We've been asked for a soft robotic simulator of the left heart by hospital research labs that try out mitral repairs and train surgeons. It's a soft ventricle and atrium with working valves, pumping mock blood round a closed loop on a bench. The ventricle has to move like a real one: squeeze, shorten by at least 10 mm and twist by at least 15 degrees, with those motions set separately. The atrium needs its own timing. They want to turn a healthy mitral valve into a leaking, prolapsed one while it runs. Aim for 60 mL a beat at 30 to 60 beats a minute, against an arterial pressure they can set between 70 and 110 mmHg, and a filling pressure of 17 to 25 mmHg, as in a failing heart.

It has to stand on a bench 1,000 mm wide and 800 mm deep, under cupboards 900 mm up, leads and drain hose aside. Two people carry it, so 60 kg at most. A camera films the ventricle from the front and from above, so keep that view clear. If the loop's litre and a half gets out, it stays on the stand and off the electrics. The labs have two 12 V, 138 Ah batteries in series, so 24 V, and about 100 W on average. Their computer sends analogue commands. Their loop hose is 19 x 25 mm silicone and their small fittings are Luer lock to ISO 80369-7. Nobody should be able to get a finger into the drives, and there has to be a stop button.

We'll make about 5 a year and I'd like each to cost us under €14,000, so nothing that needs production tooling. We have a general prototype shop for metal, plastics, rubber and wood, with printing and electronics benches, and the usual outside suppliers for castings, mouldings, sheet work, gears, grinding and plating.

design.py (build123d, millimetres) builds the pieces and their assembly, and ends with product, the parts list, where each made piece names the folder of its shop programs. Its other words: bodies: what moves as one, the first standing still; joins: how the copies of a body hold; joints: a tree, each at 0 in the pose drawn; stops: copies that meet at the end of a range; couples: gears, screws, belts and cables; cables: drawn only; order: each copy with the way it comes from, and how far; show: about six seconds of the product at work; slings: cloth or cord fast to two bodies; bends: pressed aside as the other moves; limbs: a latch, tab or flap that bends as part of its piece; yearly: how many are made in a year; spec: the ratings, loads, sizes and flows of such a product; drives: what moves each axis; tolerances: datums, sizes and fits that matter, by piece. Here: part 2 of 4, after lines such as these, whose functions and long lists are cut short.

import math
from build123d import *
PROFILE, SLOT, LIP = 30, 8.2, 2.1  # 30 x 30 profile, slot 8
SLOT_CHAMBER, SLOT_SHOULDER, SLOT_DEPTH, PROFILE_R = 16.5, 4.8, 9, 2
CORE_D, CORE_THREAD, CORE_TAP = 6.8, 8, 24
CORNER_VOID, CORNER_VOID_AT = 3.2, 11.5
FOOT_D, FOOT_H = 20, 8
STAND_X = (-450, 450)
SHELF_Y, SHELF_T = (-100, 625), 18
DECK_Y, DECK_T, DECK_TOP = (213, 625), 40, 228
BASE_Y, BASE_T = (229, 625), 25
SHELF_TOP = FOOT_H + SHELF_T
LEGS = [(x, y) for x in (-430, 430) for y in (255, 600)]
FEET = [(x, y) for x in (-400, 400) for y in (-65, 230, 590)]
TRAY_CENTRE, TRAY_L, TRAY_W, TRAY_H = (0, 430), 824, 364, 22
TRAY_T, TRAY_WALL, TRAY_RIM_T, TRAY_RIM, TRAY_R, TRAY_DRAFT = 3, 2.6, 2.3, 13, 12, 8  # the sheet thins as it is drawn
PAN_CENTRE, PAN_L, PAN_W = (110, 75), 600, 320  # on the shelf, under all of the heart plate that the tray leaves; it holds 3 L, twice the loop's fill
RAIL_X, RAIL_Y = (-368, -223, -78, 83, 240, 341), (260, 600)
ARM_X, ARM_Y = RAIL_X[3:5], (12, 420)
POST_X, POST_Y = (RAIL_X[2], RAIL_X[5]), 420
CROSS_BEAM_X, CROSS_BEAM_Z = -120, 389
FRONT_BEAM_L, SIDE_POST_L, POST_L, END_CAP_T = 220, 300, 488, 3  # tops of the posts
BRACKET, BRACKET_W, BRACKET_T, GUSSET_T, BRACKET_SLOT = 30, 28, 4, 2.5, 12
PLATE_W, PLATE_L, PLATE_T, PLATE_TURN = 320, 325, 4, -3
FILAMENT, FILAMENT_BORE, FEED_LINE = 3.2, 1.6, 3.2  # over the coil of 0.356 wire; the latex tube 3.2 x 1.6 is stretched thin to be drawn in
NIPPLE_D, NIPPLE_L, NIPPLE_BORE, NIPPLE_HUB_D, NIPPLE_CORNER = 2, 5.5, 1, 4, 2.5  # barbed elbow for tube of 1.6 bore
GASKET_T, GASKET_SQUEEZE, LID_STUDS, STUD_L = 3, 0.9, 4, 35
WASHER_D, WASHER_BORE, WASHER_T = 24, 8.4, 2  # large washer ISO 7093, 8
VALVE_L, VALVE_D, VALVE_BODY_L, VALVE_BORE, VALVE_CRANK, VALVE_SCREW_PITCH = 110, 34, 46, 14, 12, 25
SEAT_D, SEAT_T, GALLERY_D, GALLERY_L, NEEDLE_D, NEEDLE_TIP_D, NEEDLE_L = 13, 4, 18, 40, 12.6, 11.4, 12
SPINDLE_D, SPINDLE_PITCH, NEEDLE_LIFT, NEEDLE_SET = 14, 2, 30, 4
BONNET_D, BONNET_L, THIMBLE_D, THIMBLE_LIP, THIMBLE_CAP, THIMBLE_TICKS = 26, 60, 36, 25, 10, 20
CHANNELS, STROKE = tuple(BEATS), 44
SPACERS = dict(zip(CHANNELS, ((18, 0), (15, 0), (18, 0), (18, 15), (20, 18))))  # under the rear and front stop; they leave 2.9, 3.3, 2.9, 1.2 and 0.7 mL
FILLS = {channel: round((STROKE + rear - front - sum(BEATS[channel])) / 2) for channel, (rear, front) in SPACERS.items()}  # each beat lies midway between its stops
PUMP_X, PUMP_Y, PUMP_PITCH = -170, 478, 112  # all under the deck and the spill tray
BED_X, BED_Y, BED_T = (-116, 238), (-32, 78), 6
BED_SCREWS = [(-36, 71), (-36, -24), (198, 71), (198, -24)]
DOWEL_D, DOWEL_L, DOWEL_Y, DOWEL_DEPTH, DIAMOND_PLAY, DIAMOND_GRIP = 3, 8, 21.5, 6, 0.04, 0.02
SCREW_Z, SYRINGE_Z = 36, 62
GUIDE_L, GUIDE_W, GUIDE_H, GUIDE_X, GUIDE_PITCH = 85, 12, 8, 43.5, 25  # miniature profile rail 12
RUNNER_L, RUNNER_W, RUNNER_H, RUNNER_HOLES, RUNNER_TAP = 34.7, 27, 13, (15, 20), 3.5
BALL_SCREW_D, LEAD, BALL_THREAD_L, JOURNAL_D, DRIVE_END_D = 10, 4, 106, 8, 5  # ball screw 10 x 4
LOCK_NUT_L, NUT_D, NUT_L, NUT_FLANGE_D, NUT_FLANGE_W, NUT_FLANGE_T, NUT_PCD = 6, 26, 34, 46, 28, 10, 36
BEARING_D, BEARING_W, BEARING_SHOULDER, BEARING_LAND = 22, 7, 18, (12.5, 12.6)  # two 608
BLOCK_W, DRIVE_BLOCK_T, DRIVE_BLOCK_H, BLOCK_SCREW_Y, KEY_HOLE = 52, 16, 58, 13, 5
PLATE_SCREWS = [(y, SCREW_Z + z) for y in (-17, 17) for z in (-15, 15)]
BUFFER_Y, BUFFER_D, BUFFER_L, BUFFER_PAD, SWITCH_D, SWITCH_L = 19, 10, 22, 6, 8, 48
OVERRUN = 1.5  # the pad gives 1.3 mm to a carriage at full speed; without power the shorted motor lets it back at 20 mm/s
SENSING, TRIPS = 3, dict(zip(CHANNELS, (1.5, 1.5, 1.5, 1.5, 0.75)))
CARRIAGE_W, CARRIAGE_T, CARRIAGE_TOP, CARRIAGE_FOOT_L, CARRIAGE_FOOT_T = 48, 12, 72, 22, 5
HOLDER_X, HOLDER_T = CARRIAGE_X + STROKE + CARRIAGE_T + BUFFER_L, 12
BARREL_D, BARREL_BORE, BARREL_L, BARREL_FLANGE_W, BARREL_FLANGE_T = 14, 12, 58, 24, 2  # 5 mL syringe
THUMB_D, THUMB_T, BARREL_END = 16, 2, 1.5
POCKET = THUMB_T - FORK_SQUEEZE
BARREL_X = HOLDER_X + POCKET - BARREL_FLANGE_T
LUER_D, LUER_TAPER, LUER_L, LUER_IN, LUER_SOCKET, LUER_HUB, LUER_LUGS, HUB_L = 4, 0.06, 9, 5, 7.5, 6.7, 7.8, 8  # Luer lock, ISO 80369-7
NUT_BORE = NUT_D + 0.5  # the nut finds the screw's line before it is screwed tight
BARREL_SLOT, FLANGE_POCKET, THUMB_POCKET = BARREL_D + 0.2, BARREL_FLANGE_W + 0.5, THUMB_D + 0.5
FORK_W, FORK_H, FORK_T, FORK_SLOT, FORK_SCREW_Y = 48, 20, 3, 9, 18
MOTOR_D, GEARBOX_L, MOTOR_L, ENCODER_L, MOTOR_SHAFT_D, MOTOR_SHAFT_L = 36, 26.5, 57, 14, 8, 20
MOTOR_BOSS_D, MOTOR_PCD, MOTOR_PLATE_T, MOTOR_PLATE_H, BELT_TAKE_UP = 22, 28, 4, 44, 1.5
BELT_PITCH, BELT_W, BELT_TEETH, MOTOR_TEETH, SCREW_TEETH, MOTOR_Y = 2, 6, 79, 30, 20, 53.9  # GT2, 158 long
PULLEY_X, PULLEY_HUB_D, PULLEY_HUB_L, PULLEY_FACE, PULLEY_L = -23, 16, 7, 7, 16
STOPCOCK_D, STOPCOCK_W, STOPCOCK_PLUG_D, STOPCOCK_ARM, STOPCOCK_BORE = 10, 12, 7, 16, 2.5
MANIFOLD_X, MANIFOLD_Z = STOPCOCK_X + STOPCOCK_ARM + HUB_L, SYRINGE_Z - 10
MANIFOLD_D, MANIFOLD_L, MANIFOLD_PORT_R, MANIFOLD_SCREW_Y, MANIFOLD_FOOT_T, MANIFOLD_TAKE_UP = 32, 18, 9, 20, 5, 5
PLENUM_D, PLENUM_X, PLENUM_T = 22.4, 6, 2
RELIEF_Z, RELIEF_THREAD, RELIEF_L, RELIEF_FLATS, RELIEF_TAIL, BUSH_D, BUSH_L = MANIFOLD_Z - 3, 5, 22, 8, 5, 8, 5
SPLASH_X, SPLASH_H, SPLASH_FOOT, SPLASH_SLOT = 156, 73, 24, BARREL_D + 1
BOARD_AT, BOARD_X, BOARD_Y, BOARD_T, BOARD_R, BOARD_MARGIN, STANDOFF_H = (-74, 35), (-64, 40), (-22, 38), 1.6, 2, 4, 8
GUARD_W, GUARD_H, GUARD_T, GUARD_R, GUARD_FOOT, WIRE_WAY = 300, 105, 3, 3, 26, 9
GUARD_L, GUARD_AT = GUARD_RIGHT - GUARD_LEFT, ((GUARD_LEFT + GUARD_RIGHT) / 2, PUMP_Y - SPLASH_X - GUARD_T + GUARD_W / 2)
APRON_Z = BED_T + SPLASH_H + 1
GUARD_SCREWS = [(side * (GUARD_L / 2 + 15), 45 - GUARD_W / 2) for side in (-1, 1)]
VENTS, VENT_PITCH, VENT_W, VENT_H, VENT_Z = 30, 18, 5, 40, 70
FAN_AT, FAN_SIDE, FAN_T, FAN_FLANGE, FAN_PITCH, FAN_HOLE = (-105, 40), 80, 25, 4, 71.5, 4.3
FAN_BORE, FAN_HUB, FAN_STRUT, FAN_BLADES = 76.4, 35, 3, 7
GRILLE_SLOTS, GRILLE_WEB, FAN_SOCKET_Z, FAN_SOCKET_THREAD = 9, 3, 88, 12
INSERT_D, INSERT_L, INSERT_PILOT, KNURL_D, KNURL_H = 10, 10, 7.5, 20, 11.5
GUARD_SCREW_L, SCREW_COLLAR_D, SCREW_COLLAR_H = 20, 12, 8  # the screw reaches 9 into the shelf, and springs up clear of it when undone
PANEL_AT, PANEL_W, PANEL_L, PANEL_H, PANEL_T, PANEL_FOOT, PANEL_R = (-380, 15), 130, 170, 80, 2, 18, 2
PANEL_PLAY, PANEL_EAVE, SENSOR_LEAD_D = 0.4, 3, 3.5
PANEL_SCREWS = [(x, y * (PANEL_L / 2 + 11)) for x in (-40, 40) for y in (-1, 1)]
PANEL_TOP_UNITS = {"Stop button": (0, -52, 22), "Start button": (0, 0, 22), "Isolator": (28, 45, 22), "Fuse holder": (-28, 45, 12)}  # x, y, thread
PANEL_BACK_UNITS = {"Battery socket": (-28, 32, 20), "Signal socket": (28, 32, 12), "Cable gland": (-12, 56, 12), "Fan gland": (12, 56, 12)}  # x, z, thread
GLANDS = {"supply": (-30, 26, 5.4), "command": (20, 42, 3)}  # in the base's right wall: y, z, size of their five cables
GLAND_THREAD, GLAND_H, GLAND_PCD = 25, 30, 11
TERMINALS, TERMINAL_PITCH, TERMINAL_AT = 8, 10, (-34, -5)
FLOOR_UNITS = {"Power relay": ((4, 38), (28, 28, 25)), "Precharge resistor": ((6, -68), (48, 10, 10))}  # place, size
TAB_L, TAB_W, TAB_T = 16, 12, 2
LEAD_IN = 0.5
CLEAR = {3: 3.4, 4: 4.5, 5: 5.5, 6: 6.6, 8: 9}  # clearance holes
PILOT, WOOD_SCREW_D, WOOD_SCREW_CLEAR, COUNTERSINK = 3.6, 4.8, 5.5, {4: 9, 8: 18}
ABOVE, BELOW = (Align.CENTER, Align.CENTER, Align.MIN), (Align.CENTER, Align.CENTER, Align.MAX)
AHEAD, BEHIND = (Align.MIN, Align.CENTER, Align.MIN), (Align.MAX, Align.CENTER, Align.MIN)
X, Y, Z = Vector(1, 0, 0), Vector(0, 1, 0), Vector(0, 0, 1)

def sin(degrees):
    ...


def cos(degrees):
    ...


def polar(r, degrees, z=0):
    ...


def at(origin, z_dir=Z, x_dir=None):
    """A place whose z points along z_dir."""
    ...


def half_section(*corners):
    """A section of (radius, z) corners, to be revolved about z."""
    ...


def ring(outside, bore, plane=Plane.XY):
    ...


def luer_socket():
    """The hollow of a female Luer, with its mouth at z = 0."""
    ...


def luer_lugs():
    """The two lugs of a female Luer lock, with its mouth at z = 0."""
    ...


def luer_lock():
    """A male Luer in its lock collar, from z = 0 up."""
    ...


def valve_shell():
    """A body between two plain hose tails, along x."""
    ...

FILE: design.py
def make_resistance_valve_needle():
    """Needle, spindle and graduated thimble, screwed right in; the thimble then meets the bonnet, so that the valve never shuts."""
    top, root = BONNET_L + THIMBLE_CAP, SEAT_T / 2
    needle = [(0, root - NEEDLE_L), (NEEDLE_TIP_D / 2, root - NEEDLE_L), (NEEDLE_D / 2, root), (NEEDLE_D / 2, root + SEAT_T), (SPINDLE_D / 2, root + SEAT_T), (SPINDLE_D / 2, BONNET_L)]
    thimble = [(BONNET_D / 2 + 0.2, BONNET_L), (BONNET_D / 2 + 0.2, THIMBLE_LIP), (THIMBLE_D / 2, THIMBLE_LIP), (THIMBLE_D / 2, top - 1), (THIMBLE_D / 2 - 1, top), (0, top)]
    with BuildPart() as spindle:
        revolve(half_section(*needle, *thimble), Axis.Z)
        with Locations((0, 0, THIMBLE_LIP)), PolarLocations(THIMBLE_D / 2, THIMBLE_TICKS):
            Box(0.8, 0.4, 5, align=ABOVE, mode=Mode.SUBTRACT)
    return spindle.part


def make_loop_relief_valve():
    """It lies above the resistance valve, and lets the chamber off into the reservoir; its poppet and spring are left out"""
    with BuildPart() as valve:
        add(valve_shell())
        with Locations(*[at(X * end * VALVE_L / 2, X * end) for end in (-1, 1)]):
            Hole(VALVE_BORE / 2, VALVE_L / 2 - SEAT_T)
    return valve.part


SENSOR_L, SENSOR_PORT_Y, SENSOR_SCREW_Y, SENSOR_H = 33, -8, 9, 21


def make_pressure_sensor():
    with BuildPart() as sensor:
        Box(16, SENSOR_L, BRACKET_T, align=ABOVE)
        with Locations((0, SENSOR_PORT_Y, 0)):
            Box(16, 16, 14, align=ABOVE)
            Cylinder(LUER_HUB / 2, SENSOR_H, align=ABOVE)
        with Locations((0, SENSOR_PORT_Y, SENSOR_H)):
            add(luer_lugs())
            add(luer_socket(), mode=Mode.SUBTRACT)
        with Locations((0, SENSOR_SCREW_Y, BRACKET_T)):
            Hole(CLEAR[6] / 2)
    return sensor.part


# ---------------------------------------------------------------- Stand and frame


def profile_section():
    half = PROFILE / 2
    floor = SLOT_CHAMBER / 2 - (SLOT_DEPTH - SLOT_SHOULDER)
    side = [(half, SLOT / 2), (half - LIP, SLOT / 2), (half - LIP, SLOT_CHAMBER / 2), (half - SLOT_SHOULDER, SLOT_CHAMBER / 2), (half - SLOT_DEPTH, floor)]
    with BuildSketch() as section:
        RectangleRounded(PROFILE, PROFILE, PROFILE_R)
        with PolarLocations(0, 4):
            Polygon(*side, *[(x, -y) for x, y in reversed(side)], align=None, mode=Mode.SUBTRACT)
        with GridLocations(2 * CORNER_VOID_AT, 2 * CORNER_VOID_AT, 2, 2):
            RectangleRounded(CORNER_VOID, CORNER_VOID, 0.6, mode=Mode.SUBTRACT)
        Circle(CORE_D / 2, mode=Mode.SUBTRACT)
    return section.sketch


def make_profile(name):
    with BuildPart() as profile:
        extrude(profile_section(), PROFILE_L[name])
        for end in TAPPED_ENDS.get(name, ()):
            with Locations((0, 0, end * PROFILE_L[name])):
                Cylinder(CORE_THREAD / 2, 2 * CORE_TAP, mode=Mode.SUBTRACT)
    return profile.part


def make_end_cap():
    with BuildPart() as cap:
        with BuildSketch():
            RectangleRounded(PROFILE, PROFILE, PROFILE_R)
        extrude(amount=END_CAP_T)
        Cylinder(CORE_D / 2 + 0.02, 8, align=BELOW)
    return cap.part


BRACKET_SEATS = [at((PROFILE / 2, 0, BRACKET_T), Z), at((BRACKET_T, 0, PROFILE / 2), X)]


def make_corner_bracket():
    """One leg lies along x, the other along z."""
    with BuildPart() as bracket:
        with BuildSketch(Plane.XZ):
            Polygon((0, 0), (BRACKET, 0), (BRACKET, BRACKET_T), (BRACKET_T, BRACKET), (0, BRACKET), align=None)
        extrude(amount=BRACKET_W / 2, both=True)
        with Locations((BRACKET_T, 0, BRACKET_T)):
            Box(BRACKET, BRACKET_W - 2 * GUSSET_T, BRACKET, align=AHEAD, mode=Mode.SUBTRACT)
        for seat, leg in zip(BRACKET_SEATS, (X, Z)):
            with BuildSketch(Plane(seat.position, leg, way(seat))):
                SlotOverall(BRACKET_SLOT, CLEAR[6])
            extrude(amount=-BRACKET_T, mode=Mode.SUBTRACT)
    return bracket.part


def make_slot_nut():
    """Slot nut for slot 8; its shoulders bear on z = 0, and the slot runs along x."""
    with BuildPart() as nut:
        with BuildSketch(Plane.YZ):
            Polygon((-8, 0), (-8, -2.4), (-6.2, -4.2), (6.2, -4.2), (8, -2.4), (8, 0), align=None)
        extrude(amount=3.9, both=True)
        Box(7.8, 7.8, 1.6, align=ABOVE)
        Hole(3)
    return nut.part


def plywood_board(span_y, thickness, screws=(), leg_face=0):
    """A board as wide as the stand, top face on z = 0; the legs' screws are sunk into its top (1) or its underside (-1)."""
    with BuildPart() as board:
        with Locations((STAND_X[0], span_y[0], -thickness)):
            Box(STAND_X[1] - STAND_X[0], span_y[1] - span_y[0], thickness, align=Align.MIN)
        if leg_face:
            with Locations(*[at((x, y, 0 if leg_face > 0 else -thickness), Z * leg_face) for x, y in LEGS]):
                CounterSinkHole(CLEAR[8] / 2, COUNTERSINK[8] / 2, counter_sink_angle=90)
        if screws:
            with Locations(*[(seat.position.X, seat.position.Y, 0) for seat in screws]):
                Hole(PILOT / 2, thickness)
    return board.part


def make_deck():
    return plywood_board(DECK_Y, DECK_T, leg_face=1)


def make_base_board():
    return plywood_board(BASE_Y, BASE_T, BASE_SCREWS)


def make_shelf():
    with BuildPart() as shelf:
        add(plywood_board(SHELF_Y, SHELF_T, SHELF_SCREWS, -1))
        with Locations(*[(seat.position.X, seat.position.Y, 0) for seat in GUARD_INSERTS]):
            Hole(INSERT_PILOT / 2, SHELF_T)
    return shelf.part


def tray_form(length, width, wall, floor):
    """A tray's basin, widened by wall, from the height floor up to the rim."""
    with BuildPart() as form:
        with BuildSketch(Plane.XY.offset(TRAY_H)):
            RectangleRounded(length + 2 * wall, width + 2 * wall, TRAY_R + wall)
        extrude(amount=floor - TRAY_H, taper=TRAY_DRAFT)
        fillet(form.edges().group_by(Axis.Z)[0], TRAY_T + wall)
    return form.part


def formed_tray(length, width):
    with BuildPart() as tray:
        add(tray_form(length, width, TRAY_WALL, 0))
        with Locations((0, 0, TRAY_H)):
            Box(length + 2 * TRAY_RIM, width + 2 * TRAY_RIM, TRAY_RIM_T, align=BELOW)
        add(tray_form(length, width, 0, TRAY_T), mode=Mode.SUBTRACT)
    return tray.part


def make_spill_tray():
    with BuildPart() as tray:
        add(formed_tray(TRAY_L, TRAY_W))
        with Locations(*[(p.position.X - TRAY_CENTRE[0], p.position.Y - TRAY_CENTRE[1], TRAY_T) for p in BASE_SCREWS]):
            Hole(CLEAR[6] / 2, TRAY_T)
    return tray.part


def make_drip_pan():
    """It takes what runs off the heart plate and down the lines, and what the relief valves let off; it pulls out to the front"""
    return formed_tray(PAN_L - 2 * TRAY_RIM, PAN_W - 2 * TRAY_RIM)


def make_heart_plate():
    with BuildPart() as plate:
        Box(PLATE_W, PLATE_L, PLATE_T, align=Align.MIN)
    return plate.part


def make_cable_clip():
    """Self-adhesive; the lead runs along x."""
    with BuildPart() as clip:
        Box(16, 16, 1.5, align=ABOVE)
        Box(8, SENSOR_LEAD_D + 3, SENSOR_LEAD_D + 3, align=ABOVE)
        with Locations((0, 0, 1.5)):
            Box(8, SENSOR_LEAD_D + 0.2, SENSOR_LEAD_D + 0.2, align=ABOVE, mode=Mode.SUBTRACT)
    return clip.part


def make_rubber_foot():
    with BuildPart() as foot:
        Cone(FOOT_D * 0.42, FOOT_D / 2, FOOT_H, align=BELOW)
    return foot.part


# ---------------------------------------------------------------- The syringe pump

GUIDE_SCREWS = [(GUIDE_X + (n - 1.5) * GUIDE_PITCH, 0) for n in range(4)]
BLOCK_SCREWS = [(x, side * BLOCK_SCREW_Y) for x in (-DRIVE_BLOCK_T / 2, HOLDER_X + HOLDER_T / 2) for side in (-1, 1)]
MANIFOLD_SCREWS = [(MANIFOLD_X + MANIFOLD_L / 2, side * MANIFOLD_SCREW_Y) for side in (-1, 1)]
BOARD = Pos(*BOARD_AT) * Rot(0, 0, 90)
BOARD_HOLES = [(x - math.copysign(BOARD_MARGIN, x), y - math.copysign(BOARD_MARGIN, y)) for x in BOARD_X for y in BOARD_Y]
BOARD_SCREWS = [(BOARD_AT[0] - y, BOARD_AT[1] + x) for x, y in BOARD_HOLES]
SPLASH_SCREWS = [(SPLASH_X + SPLASH_FOOT - 7, y) for y in (BED_Y[0] + 12, BED_Y[1] - 12)]
BLOCK_DOWELS = [(-DRIVE_BLOCK_T / 2, side * DOWEL_Y) for side in (-1, 1)]
RAIL_DOWELS = [(GUIDE_X + side * GUIDE_PITCH, -(GUIDE_W + DOWEL_D) / 2) for side in (-1, 1)]  # the rail's datum edge lies against them
RUNNER_SCREWS = [(i * RUNNER_HOLES[0] / 2, j * RUNNER_HOLES[1] / 2) for i in (-1, 1) for j in (-1, 1)]
NUT_SCREWS = [(NUT_PCD / 2 * cos(turn), NUT_PCD / 2 * sin(turn)) for turn in (30, 150, 210, 330)]
MOTOR_SCREWS = [(MOTOR_PCD / 2 * cos(turn), MOTOR_PCD / 2 * sin(turn)) for turn in (45, 135, 225, 315)]
FORK_SCREWS = [(side * FORK_SCREW_Y, SYRINGE_Z) for side in (-1, 1)]
BLOCK_TAP = 12


def make_pump_bed():
    with BuildPart() as bed:
        with BuildSketch():
            with Locations((sum(BED_X) / 2, sum(BED_Y) / 2)):
                RectangleRounded(BED_X[1] - BED_X[0], BED_Y[1] - BED_Y[0], 6)
        extrude(amount=-BED_T)
        with Locations(*GUIDE_SCREWS, *MANIFOLD_SCREWS, *BOARD_SCREWS, *SPLASH_SCREWS):
            Hole(3 / 2)
        with Locations(*BLOCK_DOWELS, *RAIL_DOWELS):
            Hole(DOWEL_D / 2)
        with Locations(*BED_SCREWS):
            Hole(WOOD_SCREW_CLEAR / 2)
        with Locations(*[at((x, y, -BED_T), -Z) for x, y in BLOCK_SCREWS]):
            CounterSinkHole(CLEAR[4] / 2, COUNTERSINK[4] / 2, counter_sink_angle=90)
    return bed.part


def pump_block(thickness, height):
    """An upright block from x = 0 forward, tapped for the bed, a buffer and a proximity switch."""
    with BuildPart() as block:
        Box(thickness, BLOCK_W, height, align=AHEAD)
        with Locations(*[at((thickness / 2, side * BLOCK_SCREW_Y, 0), -Z) for side in (-1, 1)]):
            Hole(4 / 2, BLOCK_TAP)
        with Locations(at((0, BUFFER_Y, SCREW_Z), -X)):
            Hole(4 / 2)
        with Locations(at((0, -BUFFER_Y, SCREW_Z), -X)):
            Hole(SWITCH_D / 2)
    return block.part


def make_drive_block():
    with BuildPart() as block:
        add(pump_block(DRIVE_BLOCK_T, DRIVE_BLOCK_H))
        with Locations(at((0, 0, SCREW_Z), -X)):
            CounterBoreHole(BEARING_SHOULDER / 2, BEARING_D / 2, 2 * BEARING_W)
            Cone(BEARING_D / 2, BEARING_D / 2 + LEAD_IN, LEAD_IN, align=BELOW, mode=Mode.SUBTRACT)
        with Locations(*[at((0, y, z), -X) for y, z in PLATE_SCREWS]):
            Hole(4 / 2)
        with Locations(*[at((0, y, SCREW_Z + z), -X) for y, z in NUT_SCREWS]):  # the key reaches the ball nut's screws through these
            Hole(KEY_HOLE / 2)
        with Locations(*[at((DRIVE_BLOCK_T + x, y, 0), -Z) for x, y in BLOCK_DOWELS]):
            Hole(DOWEL_D / 2, DOWEL_DEPTH)
    return block.part


def open_slot(width, x):
    """A U about the syringe's axis, open at the top."""
    with BuildSketch(Plane.YZ.offset(x)) as slot:
        with Locations((0, CARRIAGE_TOP)):
            SlotCenterToCenter(2 * (CARRIAGE_TOP - SYRINGE_Z), width, rotation=90)
    return slot.sketch


def make_syringe_holder():
    with BuildPart() as holder:
        add(pump_block(HOLDER_T, CARRIAGE_TOP))
        extrude(open_slot(BARREL_SLOT, 0), HOLDER_T, mode=Mode.SUBTRACT)
        extrude(open_slot(FLANGE_POCKET, 0), POCKET, mode=Mode.SUBTRACT)
        with Locations(*[at((0, y, z), -X) for y, z in FORK_SCREWS]):
            Hole(CLEAR[3] / 2)
    return holder.part


def make_plunger_pusher():
    with BuildPart() as carriage:
        with Locations((0, 0, RUNNER_H)):
            Box(CARRIAGE_T, CARRIAGE_W, CARRIAGE_TOP - RUNNER_H, align=AHEAD)
            Box(CARRIAGE_FOOT_L, CARRIAGE_W, CARRIAGE_FOOT_T, align=BEHIND)
        with Locations(at((0, 0, SCREW_Z), -X)):
            Hole(NUT_BORE / 2)
            Cone(NUT_BORE / 2, NUT_BORE / 2 + LEAD_IN, LEAD_IN, align=BELOW, mode=Mode.SUBTRACT)
        with Locations(*[at((0, y, SCREW_Z + z), -X) for y, z in NUT_SCREWS]):
            Hole(4 / 2)
        with Locations(*[at((0, y, z), -X) for y, z in FORK_SCREWS]):
            Hole(CLEAR[3] / 2)
        with Locations(*[(x - CARRIAGE_FOOT_L / 2, y, RUNNER_H + CARRIAGE_FOOT_T) for x, y in RUNNER_SCREWS]):
            Hole(CLEAR[3] / 2, CARRIAGE_FOOT_T)
        extrude(open_slot(THUMB_POCKET, CARRIAGE_T), -POCKET, mode=Mode.SUBTRACT)
    return carriage.part


def make_clamp_fork():
    """Holds the plunger's thumb disc, or the barrel's flange, for push and pull; its slot keys the plunger's ribs."""
    with BuildPart() as fork:
        with BuildSketch() as outline:
            Rectangle(FORK_W, FORK_H)
            with Locations((0, FORK_H / 2)):
                RectangleRounded(FORK_SLOT, FORK_H + FORK_SLOT, 0.5, mode=Mode.SUBTRACT)
            fillet([v for v in outline.vertices() if abs(v.Y) > FORK_H / 2 - 0.01], 2)
        extrude(amount=FORK_T)
        with GridLocations(2 * FORK_SCREW_Y, 1, 2, 1):
            Hole(3 / 2)
    return fork.part


def make_motor_plate():
    """Drawn about the screw's axis, with the motor toward +x; it slides on its slots to tighten the belt."""
    with BuildPart() as plate:
        with BuildSketch():
            with Locations((-BUFFER_Y - 10, 0)):
                RectangleRounded(BUFFER_Y + 10 + MOTOR_Y + MOTOR_PLATE_H / 2, MOTOR_PLATE_H, 4, align=(Align.MIN, Align.CENTER))
            Circle(BEARING_SHOULDER / 2, mode=Mode.SUBTRACT)
            with Locations((-BUFFER_Y, 0)):
                Circle((CLEAR[8] + BELT_TAKE_UP) / 2, mode=Mode.SUBTRACT)
            with Locations(*[(y, z - SCREW_Z) for y, z in PLATE_SCREWS]):
                SlotCenterToCenter(BELT_TAKE_UP, CLEAR[4], mode=Mode.SUBTRACT)
            with Locations((MOTOR_Y, 0)):
                Circle(MOTOR_BOSS_D / 2 + 0.15, mode=Mode.SUBTRACT)
        extrude(amount=MOTOR_PLATE_T)
        with Locations(*[(MOTOR_Y + x, y, MOTOR_PLATE_T) for x, y in MOTOR_SCREWS]):
            Hole(CLEAR[3] / 2)
    return plate.part


def manifold_ports(count):
    return [polar(MANIFOLD_PORT_R, 90 + 360 * n / count) for n in range(count)]


def make_manifold(count):
    """From a female Luer through a flat plenum to the glued sockets of the feed lines; x = 0 is its rear face.
    The Luer meets the plenum at its very top, so that air leaves by the stopcock."""
    with BuildPart() as manifold:
        with Locations((MANIFOLD_L / 2, 0, 0)):
            Box(MANIFOLD_L, 2 * MANIFOLD_SCREW_Y + 10, MANIFOLD_FOOT_T, align=ABOVE)
            Box(MANIFOLD_L - 8, 16, MANIFOLD_Z, align=ABOVE)
        with BuildSketch():  # the slots let the Luer seat wherever its taper grips
            with Locations(*[(x - MANIFOLD_X, y) for x, y in MANIFOLD_SCREWS]):
                SlotCenterToCenter(MANIFOLD_TAKE_UP, CLEAR[3])
        extrude(amount=MANIFOLD_FOOT_T, mode=Mode.SUBTRACT)
        with Locations(at((0, 0, MANIFOLD_Z), X, Y)):
            Cylinder(MANIFOLD_D / 2, MANIFOLD_L, align=ABOVE)
            with Locations((0, 0, PLENUM_X)):
                Cylinder(PLENUM_D / 2, PLENUM_T, align=ABOVE, mode=Mode.SUBTRACT)
                with Locations(*manifold_ports(count)):
                    Cylinder(FEED_LINE / 2 + 0.05, MANIFOLD_L, align=ABOVE, mode=Mode.SUBTRACT)
        with Locations(at((-HUB_L, 0, SYRINGE_Z), -X, Y)):
            Cylinder(LUER_HUB / 2, HUB_L, align=BELOW)
            add(luer_lugs())
            add(luer_socket(), mode=Mode.SUBTRACT)  # a Luer reamer trues it by hand after printing
        with Locations(at((0, 0, RELIEF_Z), -X)):
            CounterBoreHole(RELIEF_THREAD / 2, BUSH_D / 2 + 0.05, BUSH_L, PLENUM_X + 1)
    return manifold.part


def make_stopcock_body():
    """Syringe on -x, manifold on +x, and upward the port for filling and bleeding."""
    with BuildPart() as body:
        with Locations(Rot(90, 0, 0)):
            Cylinder(STOPCOCK_D / 2, STOPCOCK_W)
        for mouth in (-X, Z):
            with Locations(at(mouth * STOPCOCK_ARM, mouth, Y)):
                Cylinder(LUER_HUB / 2, STOPCOCK_ARM, align=BELOW)
                add(luer_lugs())
                add(luer_socket(), mode=Mode.SUBTRACT)
        with Locations(at(X * (STOPCOCK_ARM + LUER_IN - LUER_L), X)):
            Cylinder(LUER_HUB / 2, STOPCOCK_ARM - LUER_L + 1, align=BELOW)
            add(luer_lock())
        with Locations(at((0, 0, 0), X)):
            Cylinder(STOPCOCK_BORE / 2, 3 * STOPCOCK_ARM, align=ABOVE, mode=Mode.SUBTRACT)
        with Locations(Rot(90, 0, 0)):
            Cylinder(STOPCOCK_PLUG_D / 2, STOPCOCK_W, mode=Mode.SUBTRACT)
    return body.part


def make_stopcock_plug():
    """Its three arms point as its bores do; as drawn the filling port is shut."""
    with BuildPart() as plug:
        with Locations(Rot(90, 0, 0)):
            Cylinder(STOPCOCK_PLUG_D / 2 - 0.02, STOPCOCK_W + 4)
        with BuildSketch(Plane.XZ.offset(-STOPCOCK_W / 2 - 0.5)):
            Circle(STOPCOCK_D / 2)
            with PolarLocations(STOPCOCK_D * 0.8, 3, 180, 270):
                SlotOverall(STOPCOCK_D, 3)
        extrude(amount=-4)
        with Locations(at((0, 0, 0), X)):
            Cylinder(STOPCOCK_BORE / 2, STOPCOCK_D, mode=Mode.SUBTRACT)
        Cylinder(STOPCOCK_BORE / 2 - 0.1, STOPCOCK_D, align=BELOW, mode=Mode.SUBTRACT)
    return plug.part


def make_relief_valve():
    with BuildPart() as valve:
        with BuildSketch():
            RegularPolygon(RELIEF_FLATS / 2, 6, major_radius=False)
        extrude(amount=RELIEF_L / 2)
        Cylinder(RELIEF_FLATS / 2 - 0.2, RELIEF_L, align=ABOVE)
        Cylinder(RELIEF_THREAD / 2, BUSH_L, align=BELOW)
        with Locations((0, 0, RELIEF_L)):  # barb for the drain line
            Cone(NIPPLE_D / 2 + 0.2, FILAMENT_BORE / 2, RELIEF_TAIL, align=ABOVE)
        with Locations((0, 0, RELIEF_L + RELIEF_TAIL), at((0, 0, -BUSH_L), -Z)):  # outlet and inlet
            Hole(NIPPLE_BORE / 2, RELIEF_TAIL + 2)
    return valve.part


def make_relief_bush():
    with BuildPart() as bush:
        extrude(ring(BUSH_D, RELIEF_THREAD), -BUSH_L)
    return bush.part


def make_splash_plate():
    """Stands across the bed, and parts the wet end from the drive; x = 0 is its rear face."""
    low, wall = GUARD_T / 2, GUARD_T / 2
    with BuildPart() as plate:
        with BuildSketch(Plane.XZ.offset(-BED_Y[1])):
            with BuildLine():
                FilletPolyline((wall, SPLASH_H), (wall, low), (SPLASH_FOOT, low), radius=GUARD_R + GUARD_T / 2)
                offset(amount=GUARD_T / 2)
            make_face()
            Rectangle(SPLASH_FOOT, SPLASH_H, align=Align.MIN, mode=Mode.INTERSECT)
        extrude(amount=BED_Y[1] - BED_Y[0])
        extrude(open_slot(SPLASH_SLOT, 0), GUARD_T, mode=Mode.SUBTRACT)
        with Locations(*[at((0, y, z), -X) for y, z in FORK_SCREWS]):
            Hole(KEY_HOLE / 2, GUARD_T)
        with Locations(*[(x - SPLASH_X, y, GUARD_T) for x, y in SPLASH_SCREWS]):
            Hole(CLEAR[3] / 2, GUARD_T)
    return plate.part


def make_pump_board():
    with BuildPart() as board:
        with BuildSketch():
            with Locations((sum(BOARD_X) / 2, sum(BOARD_Y) / 2)):
                RectangleRounded(BOARD_X[1] - BOARD_X[0], BOARD_Y[1] - BOARD_Y[0], BOARD_R)
            with Locations(*BOARD_HOLES):
                Circle(3.2 / 2, mode=Mode.SUBTRACT)
        extrude(amount=BOARD_T)
    return board.part


def make_syringe_barrel():
    with BuildPart() as barrel:
        with BuildSketch():
            SlotOverall(BARREL_FLANGE_W, BARREL_D + 3)
        extrude(amount=BARREL_FLANGE_T)
        Cylinder(BARREL_D / 2, BARREL_L, align=ABOVE)
        with Locations((0, 0, BARREL_L)):
            add(luer_lock())
        Cylinder(BARREL_BORE / 2, BARREL_L - BARREL_END, align=ABOVE, mode=Mode.SUBTRACT)
        Cylinder(1, BARREL_L + LUER_L, align=ABOVE, mode=Mode.SUBTRACT)
    return barrel.part


PLUNGER_L = BUFFER_L + POCKET + BARREL_X - HOLDER_X + BARREL_L - BARREL_END - OVERRUN - 0.6


def make_syringe_plunger():
    with BuildPart() as plunger:
        Cylinder(THUMB_D / 2, THUMB_T, align=ABOVE)
        with PolarLocations(0, 2, 45, 180):
            Box(BARREL_BORE - 1.4, 1.4, PLUNGER_L, align=ABOVE)
        with Locations((0, 0, PLUNGER_L)):
            Cylinder(BARREL_BORE / 2 - 0.02, 6, align=BELOW)  # rubber piston
    return plunger.part


def guide_section(play):
    w, h = GUIDE_W / 2 + play, GUIDE_H
    side = [(w, -play), (w, h * 0.45), (w - 1, h * 0.58), (w - 1, h * 0.68), (w, h * 0.8), (w, h + play)]
    with BuildSketch(Plane.YZ) as section:
        Polygon(*side, *[(-y, z) for y, z in reversed(side)], align=None)
    return section.sketch


def make_guide_rail():
    with BuildPart() as rail:
        extrude(guide_section(0), GUIDE_L / 2, both=True)
        with Locations(*[(x - GUIDE_X, y, GUIDE_H) for x, y in GUIDE_SCREWS]):
            CounterBoreHole(1.75, 3, 4.5)
    return rail.part


def make_guide_carriage():
    with BuildPart() as runner:
        with Locations((0, 0, 3)):
            Box(RUNNER_L - 13, RUNNER_W, RUNNER_H - 3, align=ABOVE)
            Box(RUNNER_L, RUNNER_W - 0.8, RUNNER_H - 3.5, align=ABOVE)  # end caps
        extrude(guide_section(0.15), RUNNER_L, both=True, mode=Mode.SUBTRACT)
        with Locations(*[(x, y, RUNNER_H) for x, y in RUNNER_SCREWS]):
            Hole(3 / 2, RUNNER_TAP)
    return runner.part


SHOULDER_X = 2 * BEARING_W - DRIVE_BLOCK_T


def make_ball_screw():
    """Its shoulder is z = 0; behind it lie the journal, the lock nut's thread and the drive end with its flat."""
    end = PULLEY_X - PULLEY_L - SHOULDER_X
    with BuildPart() as screw:
        Cylinder(BALL_SCREW_D / 2, BALL_THREAD_L, align=ABOVE)
        Cylinder(JOURNAL_D / 2, SHOULDER_X - PULLEY_X, align=BELOW)
        Cylinder(DRIVE_END_D / 2, -end, align=BELOW)
        chamfer([screw.edges().filter_by(GeomType.CIRCLE).sort_by(Axis.Z)[n] for n in (0, -1)], 0.5)
        with Locations((DRIVE_END_D / 2 - 0.5, 0, end)):
            Box(1, DRIVE_END_D, PULLEY_L - 1, align=AHEAD, mode=Mode.SUBTRACT)
    return screw.part


def make_ball_nut():
    with BuildPart() as nut:
        Cylinder(NUT_FLANGE_D / 2, NUT_FLANGE_T, align=BELOW)
        Box(NUT_FLANGE_D, NUT_FLANGE_W, NUT_FLANGE_T, align=BELOW, mode=Mode.INTERSECT)
        Cylinder(NUT_D / 2, NUT_L - NUT_FLANGE_T, align=ABOVE)
        chamfer(nut.edges().group_by(Axis.Z)[-1], 0.8)
        Hole(BALL_SCREW_D / 2 + 0.2)
        with Locations(*NUT_SCREWS):
            Hole(CLEAR[4] / 2)
    return nut.part


def make_bearing_lock_nut():
    with BuildPart() as nut:
        with BuildSketch(Plane.XY.offset(1.5)):
            RegularPolygon(6, 6, major_radius=False)
        extrude(amount=LOCK_NUT_L - 1.5)
        Cylinder(5.5, LOCK_NUT_L, align=ABOVE)  # its nose bears on the inner ring only
        Hole(JOURNAL_D / 2)
    return nut.part


def make_bearing_ring(outside, bore):
    with BuildPart() as race:
        extrude(ring(outside, bore), BEARING_W)
    return race.part

def make_gear_motor():
    """Its flange is z = 0; gearbox, motor, encoder and plug follow one another down z."""
    end = GEARBOX_L + MOTOR_L
    with BuildPart() as motor:
        Cylinder(MOTOR_D / 2, GEARBOX_L, align=BELOW)
        Cylinder(MOTOR_D / 2 - 0.2, end, align=BELOW)
        Cylinder(MOTOR_D / 2 - 2, end + ENCODER_L, align=BELOW)
        with Locations((0, 0, -end - ENCODER_L)):
            Box(15, 5, 4, align=BELOW)
        Cylinder(MOTOR_BOSS_D / 2, 2.5, align=ABOVE)
        Cylinder(MOTOR_SHAFT_D / 2 + 0.1, 14, mode=Mode.SUBTRACT)
        with Locations(*MOTOR_SCREWS):
            Hole(3 / 2, 7)
    return motor.part


def make_gear_motor_shaft():
    with BuildPart() as shaft:
        with Locations((0, 0, -7)):
            Cylinder(MOTOR_SHAFT_D / 2, MOTOR_SHAFT_L + 7, align=ABOVE)
        chamfer(shaft.edges().group_by(Axis.Z)[-1], 0.4)
        with Locations((MOTOR_SHAFT_D / 2 - 1, 0, 5)):
            Box(1, MOTOR_SHAFT_D, MOTOR_SHAFT_L, align=AHEAD, mode=Mode.SUBTRACT)
    return shaft.part


def pitch_radius(teeth):
    return teeth * BELT_PITCH / (2 * math.pi)


def make_pulley(teeth, bore):
    tips = pitch_radius(teeth) - 0.25
    with BuildPart() as pulley:
        with BuildSketch(Plane.XY.offset(PULLEY_HUB_L + 1)):
            Circle(tips)
            with PolarLocations(tips - 0.2, teeth):
                Circle(0.6, mode=Mode.SUBTRACT)
        extrude(amount=PULLEY_FACE)
        with Locations((0, 0, PULLEY_HUB_L), (0, 0, PULLEY_L - 1)):
            Cylinder(max(tips + 1.7, PULLEY_HUB_D / 2), 1, align=ABOVE)
        Cylinder(PULLEY_HUB_D / 2, PULLEY_HUB_L, align=ABOVE)
        Hole(bore / 2)
        with Locations(at((0, 0, PULLEY_HUB_L / 2), X)):
            Cylinder(4 / 2, PULLEY_HUB_D, align=ABOVE, mode=Mode.SUBTRACT)
    return pulley.part


def make_timing_belt():
    """Round the screw's pulley at the origin and the motor's on +x; its teeth are left out."""
    small, large = pitch_radius(SCREW_TEETH), pitch_radius(MOTOR_TEETH)
    lean = math.degrees(math.asin((large - small) / MOTOR_Y))
    with BuildPart() as belt:
        with BuildSketch():
            for out, mode in ((0.4, Mode.ADD), (-0.25, Mode.SUBTRACT)):
                near, far = ([polar(r + out, side * (90 + lean)) + X * x for side in (1, -1)] for r, x in ((small, 0), (large, MOTOR_Y)))
                with BuildLine():
                    ThreePointArc(near[0], (-small - out, 0), near[1])
                    ThreePointArc(far[0], (MOTOR_Y + large + out, 0), far[1])
                    Line(near[0], far[0])
                    Line(near[1], far[1])
                make_face(mode=mode)
        extrude(amount=BELT_W / 2, both=True)
    return belt.part


def make_stop_buffer():
    with BuildPart() as buffer:
        with BuildSketch():
            RegularPolygon(BUFFER_D / 2, 6)
        extrude(amount=BUFFER_L - BUFFER_PAD)
        with Locations((0, 0, BUFFER_L)):
            Cylinder(BUFFER_D / 2, BUFFER_PAD, align=BELOW)
        fillet(buffer.edges().group_by(Axis.Z)[-1], 1)
        Cylinder(4 / 2, 10, align=BELOW)
    return buffer.part


def make_proximity_switch():
    with BuildPart() as switch:
        Cylinder(SWITCH_D / 2, SWITCH_L, align=BELOW)
    return switch.part


def make_standoff(d, flats, high, stud):
    with BuildPart() as standoff:
        with BuildSketch():
            RegularPolygon(flats / 2, 6, major_radius=False)
        extrude(amount=high)
        Cylinder(d / 2, stud, align=BELOW)
        with Locations((0, 0, high)):
            Hole(d / 2, min(high - 2, 12))
    return standoff.part


def guard_section(plane, span, foot=0):
    """The sheet across the roof and down two walls, with or without their feet."""
    wall, top, low = (span - GUARD_T) / 2, GUARD_H - GUARD_T / 2, GUARD_T / 2
    side = [(wall, top), (wall, low), (span / 2 + foot, low)] if foot else [(wall, top), (wall, 0)]
    with BuildSketch(plane) as section:
        with BuildLine():
            FilletPolyline(*[(-u, v) for u, v in reversed(side)], *side, radius=GUARD_R + GUARD_T / 2)
            offset(amount=GUARD_T / 2)
        make_face()
        Rectangle(span + 2 * foot, GUARD_H, align=(Align.CENTER, Align.MIN), mode=Mode.INTERSECT)
    return section.sketch


GUARD_CORNER = GUARD_R + GUARD_T
GUARD_RELIEF = GUARD_CORNER + GUARD_T
FAN_SCREWS = [(i * FAN_PITCH / 2, j * FAN_PITCH / 2) for i in (-1, 1) for j in (-1, 1)]
FAN_SOCKET = at((-GUARD_L / 2, FAN_AT[1], FAN_SOCKET_Z), -X, Y)


def fan_grille():
    """In the guard's roof: two rows of slots that keep a finger out, and the holes for the fan's screws."""
    with BuildSketch() as grille:
        for n in range(GRILLE_SLOTS):
            x = (n - (GRILLE_SLOTS - 1) / 2) * (VENT_W + GRILLE_WEB)
            length = round(math.sqrt((FAN_BORE / 2) ** 2 - x**2) - GRILLE_WEB / 2)
            with Locations(FAN_AT), Locations(*[(x, side * (length + GRILLE_WEB) / 2) for side in (-1, 1)]):
                SlotOverall(length, VENT_W, rotation=90)
        with Locations(FAN_AT), Locations(*FAN_SCREWS):
            Circle(CLEAR[4] / 2)
    return grille.sketch


def make_pump_guard():
    """With its two captive screws undone and the fan's plug pulled it slides out to the back; no line or cable passes through it."""
    with BuildPart() as guard:
        extrude(guard_section(Plane.YZ, GUARD_W), GUARD_L / 2 - GUARD_RELIEF, both=True)
        with Locations((0, -GUARD_W / 2, 0)):  # the splash plates shut the front below the apron
            Box(GUARD_L, 2 * GUARD_CORNER, APRON_Z, align=ABOVE, mode=Mode.SUBTRACT)
        extrude(guard_section(Plane.XZ, GUARD_L, GUARD_FOOT), GUARD_W / 2 - GUARD_RELIEF, both=True)
        with Locations((0, 0, GUARD_H)):
            Box(GUARD_L - 2 * GUARD_CORNER, GUARD_W - 2 * GUARD_CORNER, GUARD_T, align=BELOW)
        with BuildSketch(Plane.XZ):
            with Locations((0, VENT_Z)), GridLocations(VENT_PITCH, 1, VENTS, 1):
                SlotOverall(VENT_H, VENT_W, rotation=90)
        extrude(amount=-GUARD_W, mode=Mode.SUBTRACT)
        with Locations(*[(x, y, GUARD_T) for x, y in GUARD_SCREWS]):
            Hole(CLEAR[6] / 2, GUARD_T)
        extrude(fan_grille(), GUARD_H, dir=Z, mode=Mode.SUBTRACT)
        with Locations(FAN_SOCKET):
            Hole((FAN_SOCKET_THREAD + PANEL_PLAY) / 2, GUARD_T)
    return guard.part


def make_fan_frame():
    """It blows toward -z, past the struts that hold its motor."""
    with BuildPart() as frame:
        with BuildSketch(Plane.XY, Plane.XY.offset(FAN_T - FAN_FLANGE)):
            RectangleRounded(FAN_SIDE, FAN_SIDE, 3.5)
        extrude(amount=FAN_FLANGE)
        Cylinder(FAN_SIDE / 2 - 0.2, FAN_T, align=ABOVE)
        Hole(FAN_BORE / 2)
        Cylinder(FAN_HUB / 2, FAN_STRUT, align=ABOVE)
        with PolarLocations(0, 2, 0, 180):
            Box(FAN_BORE + 1, 4, FAN_STRUT, align=ABOVE)
        with Locations(*FAN_SCREWS):
            Hole(FAN_HOLE / 2)
    return frame.part


def make_fan_rotor():
    low, high, tip = FAN_STRUT + 0.4, FAN_T - 0.5, FAN_BORE / 2 - 1
    with BuildPart() as blade:
        for r, lean in ((FAN_HUB / 2 - 0.6, 48), (tip + 2, 28)):
            half = 0.45 * (high - low) / sin(lean)
            with BuildSketch(Plane((r, 0, (low + high) / 2), (0, cos(lean), sin(lean)), X)):
                with BuildLine():
                    ThreePointArc((-half, 0), (0, half * 0.14 + 1), (half, 0))
                    ThreePointArc((half, 0), (0, half * 0.14), (-half, 0))
                make_face()
        loft()
        with Locations((0, 0, low)):
            Cylinder(tip, high - low, align=ABOVE, mode=Mode.INTERSECT)
    with BuildPart() as rotor:
        with Locations((0, 0, low)):
            Cylinder(FAN_HUB / 2, high - low, align=ABOVE)
        fillet(rotor.edges().group_by(Axis.Z)[-1], 1.4)
        with PolarLocations(0, FAN_BLADES):
            add(blade.part)
    return rotor.part


# ---------------------------------------------------------------- The supply panel

PANEL_SEATS = {name: at((x, y, PANEL_H)) for name, (x, y, _) in PANEL_TOP_UNITS.items()}
PANEL_SEATS |= {name: at((x, PANEL_L / 2, z), Y, X) for name, (x, z, _) in PANEL_BACK_UNITS.items()}
PANEL_THREADS = {name: unit[2] for name, unit in (PANEL_TOP_UNITS | PANEL_BACK_UNITS).items()} | {"Fan socket": FAN_SOCKET_THREAD}
BARREL_BEHIND = 14
PANEL_BASE_W, PANEL_BASE_L, PANEL_BASE_H = PANEL_W - 2 * PANEL_EAVE, PANEL_L - 2 * (PANEL_T + PANEL_PLAY), PANEL_H - PANEL_T - PANEL_PLAY
GLAND_SEATS = {name: at((PANEL_BASE_W / 2, y, z), X, Y) for name, (y, z, _) in GLANDS.items()}
GLAND_HOLES = [polar(GLAND_PCD / 2, n * 360 / len(CHANNELS)) for n in range(len(CHANNELS))]
TERMINAL_SCREWS = [(TERMINAL_AT[0], TERMINAL_AT[1] + side * ((TERMINALS + 1) * TERMINAL_PITCH + 1) / 2) for side in (-1, 1)]
TAB_SCREWS = [(x + (size[0] + TAB_L) / 2, y) for (x, y), size in FLOOR_UNITS.values()]


def make_supply_panel():
    wall, top, foot = PANEL_L / 2 - PANEL_T / 2, PANEL_H - PANEL_T / 2, PANEL_L / 2 + PANEL_FOOT
    with BuildPart() as panel:
        with BuildSketch(Plane.YZ):
            with BuildLine():
                FilletPolyline((-foot, PANEL_T / 2), (-wall, PANEL_T / 2), (-wall, top), (wall, top), (wall, PANEL_T / 2), (foot, PANEL_T / 2), radius=PANEL_R + PANEL_T / 2)
                offset(amount=PANEL_T / 2)
            make_face()
            Rectangle(2 * foot, 2 * PANEL_H, mode=Mode.INTERSECT)
        extrude(amount=PANEL_W / 2, both=True)
        for name, seat in PANEL_SEATS.items():
            with Locations(seat):
                Hole((PANEL_THREADS[name] + PANEL_PLAY) / 2, PANEL_T + 1)
        with Locations(*[(x, y, PANEL_T) for x, y in PANEL_SCREWS]):
            Hole(WOOD_SCREW_CLEAR / 2, PANEL_T + 1)
    return panel.part


def make_panel_base():
    """Floor and both end walls of the box that the panel covers."""
    wall, low = (PANEL_BASE_W - PANEL_T) / 2, PANEL_T / 2
    with BuildPart() as base:
        with BuildSketch(Plane.XZ):
            with BuildLine():
                FilletPolyline((-wall, PANEL_H), (-wall, low), (wall, low), (wall, PANEL_H), radius=PANEL_R + PANEL_T / 2)
                offset(amount=PANEL_T / 2)
            make_face()
            Rectangle(PANEL_W, 2 * PANEL_BASE_H, mode=Mode.INTERSECT)
        extrude(amount=PANEL_BASE_L / 2, both=True)
        fillet(base.edges().filter_by(Axis.X).group_by(Axis.Z)[-1], PANEL_R)
        with Locations(*GLAND_SEATS.values()):
            Hole((GLAND_THREAD + PANEL_PLAY) / 2, PANEL_T + 1)
        with Locations(*[(x, y, PANEL_T) for x, y in TERMINAL_SCREWS + TAB_SCREWS]):
            Hole(WOOD_SCREW_CLEAR / 2, PANEL_T + 1)
    return base.part


def make_multiple_gland(name):
    with BuildPart() as gland:
        with BuildSketch(Plane.XY, Plane.XY.offset(11)):
            RegularPolygon(15, 6, major_radius=False)
        extrude(amount=9)
        Cylinder(14, GLAND_H, align=ABOVE)
        fillet(gland.edges().group_by(Axis.Z)[-1], 4)
        Cylinder(GLAND_THREAD / 2, 10, align=BELOW)
        with Locations(*GLAND_HOLES):
            Hole(GLANDS[name][2] / 2)
    return gland.part


def make_panel_unit(name):
    """The part of a button, switch, holder, gland or socket that goes in from the front."""
    r = PANEL_THREADS[name] / 2
    with BuildPart() as unit:
        Cylinder(r, BARREL_BEHIND, align=BELOW)
        Cylinder(r + 3.5, 6, align=ABOVE)
        if name == "Stop button":
            revolve(half_section((0, 0), (9, 0), (9, 16), (20, 18), (20, 25), (16, 29), (0, 30)), Axis.Z)
        elif name == "Start button":
            Cylinder(r - 1, 8, align=ABOVE)
        elif name == "Isolator":
            Box(7, 2 * r + 6, 22, align=ABOVE)
        elif name == "Fuse holder":
            Cylinder(r, 14, align=ABOVE)
        elif name.endswith("gland"):
            Cylinder(r + 1, 16, align=ABOVE)
            Hole(SENSOR_LEAD_D / 2)
        else:
            with Locations((0, 0, 6)):
                Hole(r - 1.5, 10)
    return unit.part


def make_contact_block():
    with BuildPart() as block:
        Box(30, 36, 42, align=ABOVE)
        Hole(PANEL_THREADS["Stop button"] / 2, BARREL_BEHIND)
    return block.part


def make_floor_unit(name):
    """The relay or the resistor, with the tab that it is screwed down by."""
    size = FLOOR_UNITS[name][1]
    with BuildPart() as unit:
        Box(*size, align=ABOVE)
        with Locations(((size[0] + TAB_L) / 2, 0, 0)):
            Box(TAB_L, TAB_W, TAB_T, align=ABOVE)
            Hole(WOOD_SCREW_CLEAR / 2)
    return unit.part


def make_terminal_strip():
    with BuildPart() as strip:
        Box(20, (TERMINALS + 2) * TERMINAL_PITCH, 4, align=ABOVE)
        with GridLocations(1, TERMINAL_PITCH, 1, TERMINALS):
            Box(20, TERMINAL_PITCH - 2, 16, align=ABOVE)
            with Locations((-5, 0, 16), (5, 0, 16)):
                Hole(2.2, 5)
        with GridLocations(1, (TERMINALS + 1) * TERMINAL_PITCH + 1, 1, 2):
            Hole(5.2 / 2)
    return strip.part


# ---------------------------------------------------------------- Fasteners

HEADS = {  # diameter, height, key
    "ISO4762": {3: (5.5, 3, 2.5), 4: (7, 4, 3), 5: (8.5, 5, 4)},
    "ISO7380": {3: (5.7, 1.65, 2), 6: (10.5, 3.3, 4), 8: (14, 4.4, 5)},
    "ISO10642": {4: (8.96, 2.48, 2.5), 8: (17.92, 4.96, 5)},
    "TAPPING": {WOOD_SCREW_D: (9.1, 4, 3)},
}


def make_screw(standard, d, length):
    head, high, key = HEADS[standard][d]
    outline = {
        "ISO4762": [(d / 2, 0), (head / 2, 0), (head / 2, high - 0.1 * d), (head / 2 - 0.1 * d, high), (0, high)],
        "ISO7380": [(d / 2, 0), (head / 2, 0), (head / 2, high * 0.15), (head * 0.45, high * 0.4), (head * 0.36, high * 0.7), (head * 0.23, high), (0, high)],
        "ISO10642": [(d / 2, -high), (head / 2, 0), (0, 0)],
        "TAPPING": [(d / 2, 0), (head / 2, 0), (head / 2, high * 0.58), (head / 3, high), (0, high)],
    }[standard]
    tip = [(0.5, -length), (d / 2, 0.8 * d - length)] if standard == "TAPPING" else [(d * 0.38, -length), (d / 2, d * 0.12 - length)]
    with BuildPart() as screw:
        revolve(half_section((0, -length), *tip, *outline), Axis.Z)
        with BuildSketch(Plane.XY.offset(outline[-1][1])):
            RegularPolygon(key / 2, 6, major_radius=False)
        extrude(amount=-high * 0.55, mode=Mode.SUBTRACT)
    return screw.part


def make_set_screw():
    with BuildPart() as screw:
        Cylinder(4 / 2, 5, align=BELOW)
        chamfer(screw.edges().group_by(Axis.Z)[0], 0.5)
        with BuildSketch():
            RegularPolygon(1, 6, major_radius=False)
        extrude(amount=-2, mode=Mode.SUBTRACT)
    return screw.part


def make_dowel():
    with BuildPart() as dowel:
        Cylinder(DOWEL_D / 2, DOWEL_L, align=ABOVE)
        chamfer(dowel.edges().filter_by(GeomType.CIRCLE), 0.3)
    return dowel.part


def make_diamond_pin():
    """Its upper half has two lands on the x axis, 0.6 wide: it clocks the block, and lets the holes' distance stray by 0.1."""
    with BuildPart() as pin:
        with BuildSketch(Plane.XY.offset(DOWEL_L / 2)):
            Circle((DOWEL_D - DIAMOND_PLAY) / 2)
            Polygon((2, 0), (0, 1.1), (-2, 0), (0, -1.1), align=None, mode=Mode.INTERSECT)
        extrude(amount=DOWEL_L / 2)
        add(make_dowel(), mode=Mode.INTERSECT)
        Cylinder((DOWEL_D + DIAMOND_GRIP) / 2, DOWEL_L / 2, align=ABOVE)  # its shank, s6, is pressed into the bed
    return pin.part


def make_stud():
    with BuildPart() as stud:
        Cylinder(5 / 2, STUD_L, align=BELOW)
        chamfer(stud.edges().group_by(Axis.Z)[0], 0.6)
    return stud.part


def knurled_head(high):
    with BuildPart() as head:
        with Locations((0, 0, KNURL_H)):
            Cylinder(KNURL_D / 2, high, align=BELOW)
            with PolarLocations(KNURL_D / 2, 36):
                Box(0.6, 0.6, high, rotation=(0, 0, 45), align=BELOW, mode=Mode.SUBTRACT)
        Cylinder(KNURL_D / 4, KNURL_H, align=ABOVE)
    return head.part


def make_knurled_nut():
    with BuildPart() as nut:
        add(knurled_head(5))
        Hole(5 / 2)
    return nut.part


def make_screw_collar():
    """Bonded to the guard's foot, it keeps the screw captive; the screw's spring and retaining ring are left out"""
    with BuildPart() as collar:
        extrude(ring(SCREW_COLLAR_D, CLEAR[6]), SCREW_COLLAR_H)
    return collar.part


def make_wood_insert():
    with BuildPart() as insert:
        Cylinder(INSERT_D / 2, INSERT_L, align=BELOW)
        chamfer(insert.edges().group_by(Axis.Z)[0], 1.4)
        Hole(5 / 2)
        with BuildSketch():
            RegularPolygon(2.6, 6, major_radius=False)
        extrude(amount=-3.5, mode=Mode.SUBTRACT)
    return insert.part


def make_washer():
    with BuildPart() as washer:
        extrude(ring(WASHER_D, WASHER_BORE), WASHER_T)
    return washer.part


def make_thin_nut(thread, flats, high):
    with BuildPart() as nut:
        with BuildSketch():
            RegularPolygon(flats / 2, 6, major_radius=False)
            Circle(thread / 2, mode=Mode.SUBTRACT)
        extrude(amount=high)
    return nut.part


def make_lock_nut():
    with BuildPart() as nut:
        add(make_thin_nut(4, 7, 3.2))
        extrude(ring(6.6, 4), 5)  # the collar round its nylon ring
    return nut.part


# ---------------------------------------------------------------- Where each copy goes, and in what order

PLACES = {}
SCREWS = {
    **{f"Screw M{d}x{length}": ("ISO4762", d, length) for d, length in ((3, 8), (3, 10), (3, 16), (4, 12), (4, 20))},
    **{f"Screw M{d}x{length}": ("ISO7380", d, length) for d, length in ((3, 6), (6, 12), (8, 30))},
    **{f"Countersunk screw M{d}x{length}": ("ISO10642", d, length) for d, length in ((4, 16), (8, 40), (8, 60))},
    **{f"Wood screw {WOOD_SCREW_D}x{length}": ("TAPPING", WOOD_SCREW_D, length) for length in (19, 25)},
}


def copy(name, place):
    PLACES.setdefault(name, []).append(place)
    return f"{name}-{len(PLACES[name])}"


def xyz(vector):
    return [round(v, 4) for v in Vector(vector)]


def point(place, *local):
    return (place * Pos(*local)).position


def way(place, local=Z):
    return point(place, local) - place.position


def step(steps, copies, comes_from, travel, **more):
    steps.append({"put": list(copies), "from": xyz(comes_from), "travel": travel, **more})
    return copies


def put(steps, name, places, comes_from, travel):
    return step(steps, [copy(name, place) for place in places], comes_from, travel)


def drive_in(steps, name, seats, **more):
    """Screws that go in the same way; z of each seat points out of the head."""
    return step(steps, [copy(name, seat) for seat in seats], way(seats[0]), SCREWS[name][2] + 2, **more)


def group(steps, name, inner, comes_from, travel):
    steps.append({"group": name, "steps": inner})
    step(steps, ["@" + name], comes_from, travel)


order, joins, bodies = [], [], {"frame": []}
joints, couples, drives, stops, bends = [], [], [], [], []

# ---- Stand

HALF = PROFILE / 2
PROFILE_L = {
    "Leg": DECK_TOP - DECK_T - SHELF_TOP,
    "Base rail": RAIL_Y[1] - RAIL_Y[0],
    "Cross rail": RAIL_X[5] - RAIL_X[4] - PROFILE,
    "Bearer": ARM_X[1] - ARM_X[0] + PROFILE,
    "Arm": ARM_Y[1] - ARM_Y[0],
    "Front beam": FRONT_BEAM_L,
    "Side post": SIDE_POST_L,
    "Vessel post": POST_L,
    "Cross beam": POST_X[1] + HALF - CROSS_BEAM_X,
}
TAPPED_ENDS = {"Leg": (0, 1), "Vessel post": (1,)}

shelf = copy("Shelf", Pos(0, 0, SHELF_TOP))
order.append({"put": [shelf]})
legs = put(order, "Leg", [Pos(x, y, SHELF_TOP) for x, y in LEGS], Z, 10)
drive_in(order, "Countersunk screw M8x40", [at((x, y, FOOT_H), -Z) for x, y in LEGS])
joins += [[foot, shelf, "glue"] for foot in put(order, "Rubber foot", [Pos(x, y, FOOT_H) for x, y in FEET], -Z, 10)]

# ---- Syringe pumps

PUMPS = [Pos(PUMP_X + n * PUMP_PITCH, PUMP_Y, SHELF_TOP + BED_T) * Rot(0, 0, -90) for n in range(len(CHANNELS))]
RANGES = {channel: [rear - fill, STROKE - front - fill] for channel, fill in FILLS.items() for rear, front in [SPACERS[channel]]}
SWITCH_REACH = {channel: BUFFER_L + trip - SENSING for channel, trip in TRIPS.items()}  # of its face, past the spacer
SCREW_TURNS = -360 / LEAD  # degrees of the screw for a millimetre of the plunger
RATED_N, PEAK_N = 180, 250  # at the motor's rated 2.2 A, and at the 3.1 A that its bridge allows; 14 bar takes 160 N
SHELF_SCREWS = []
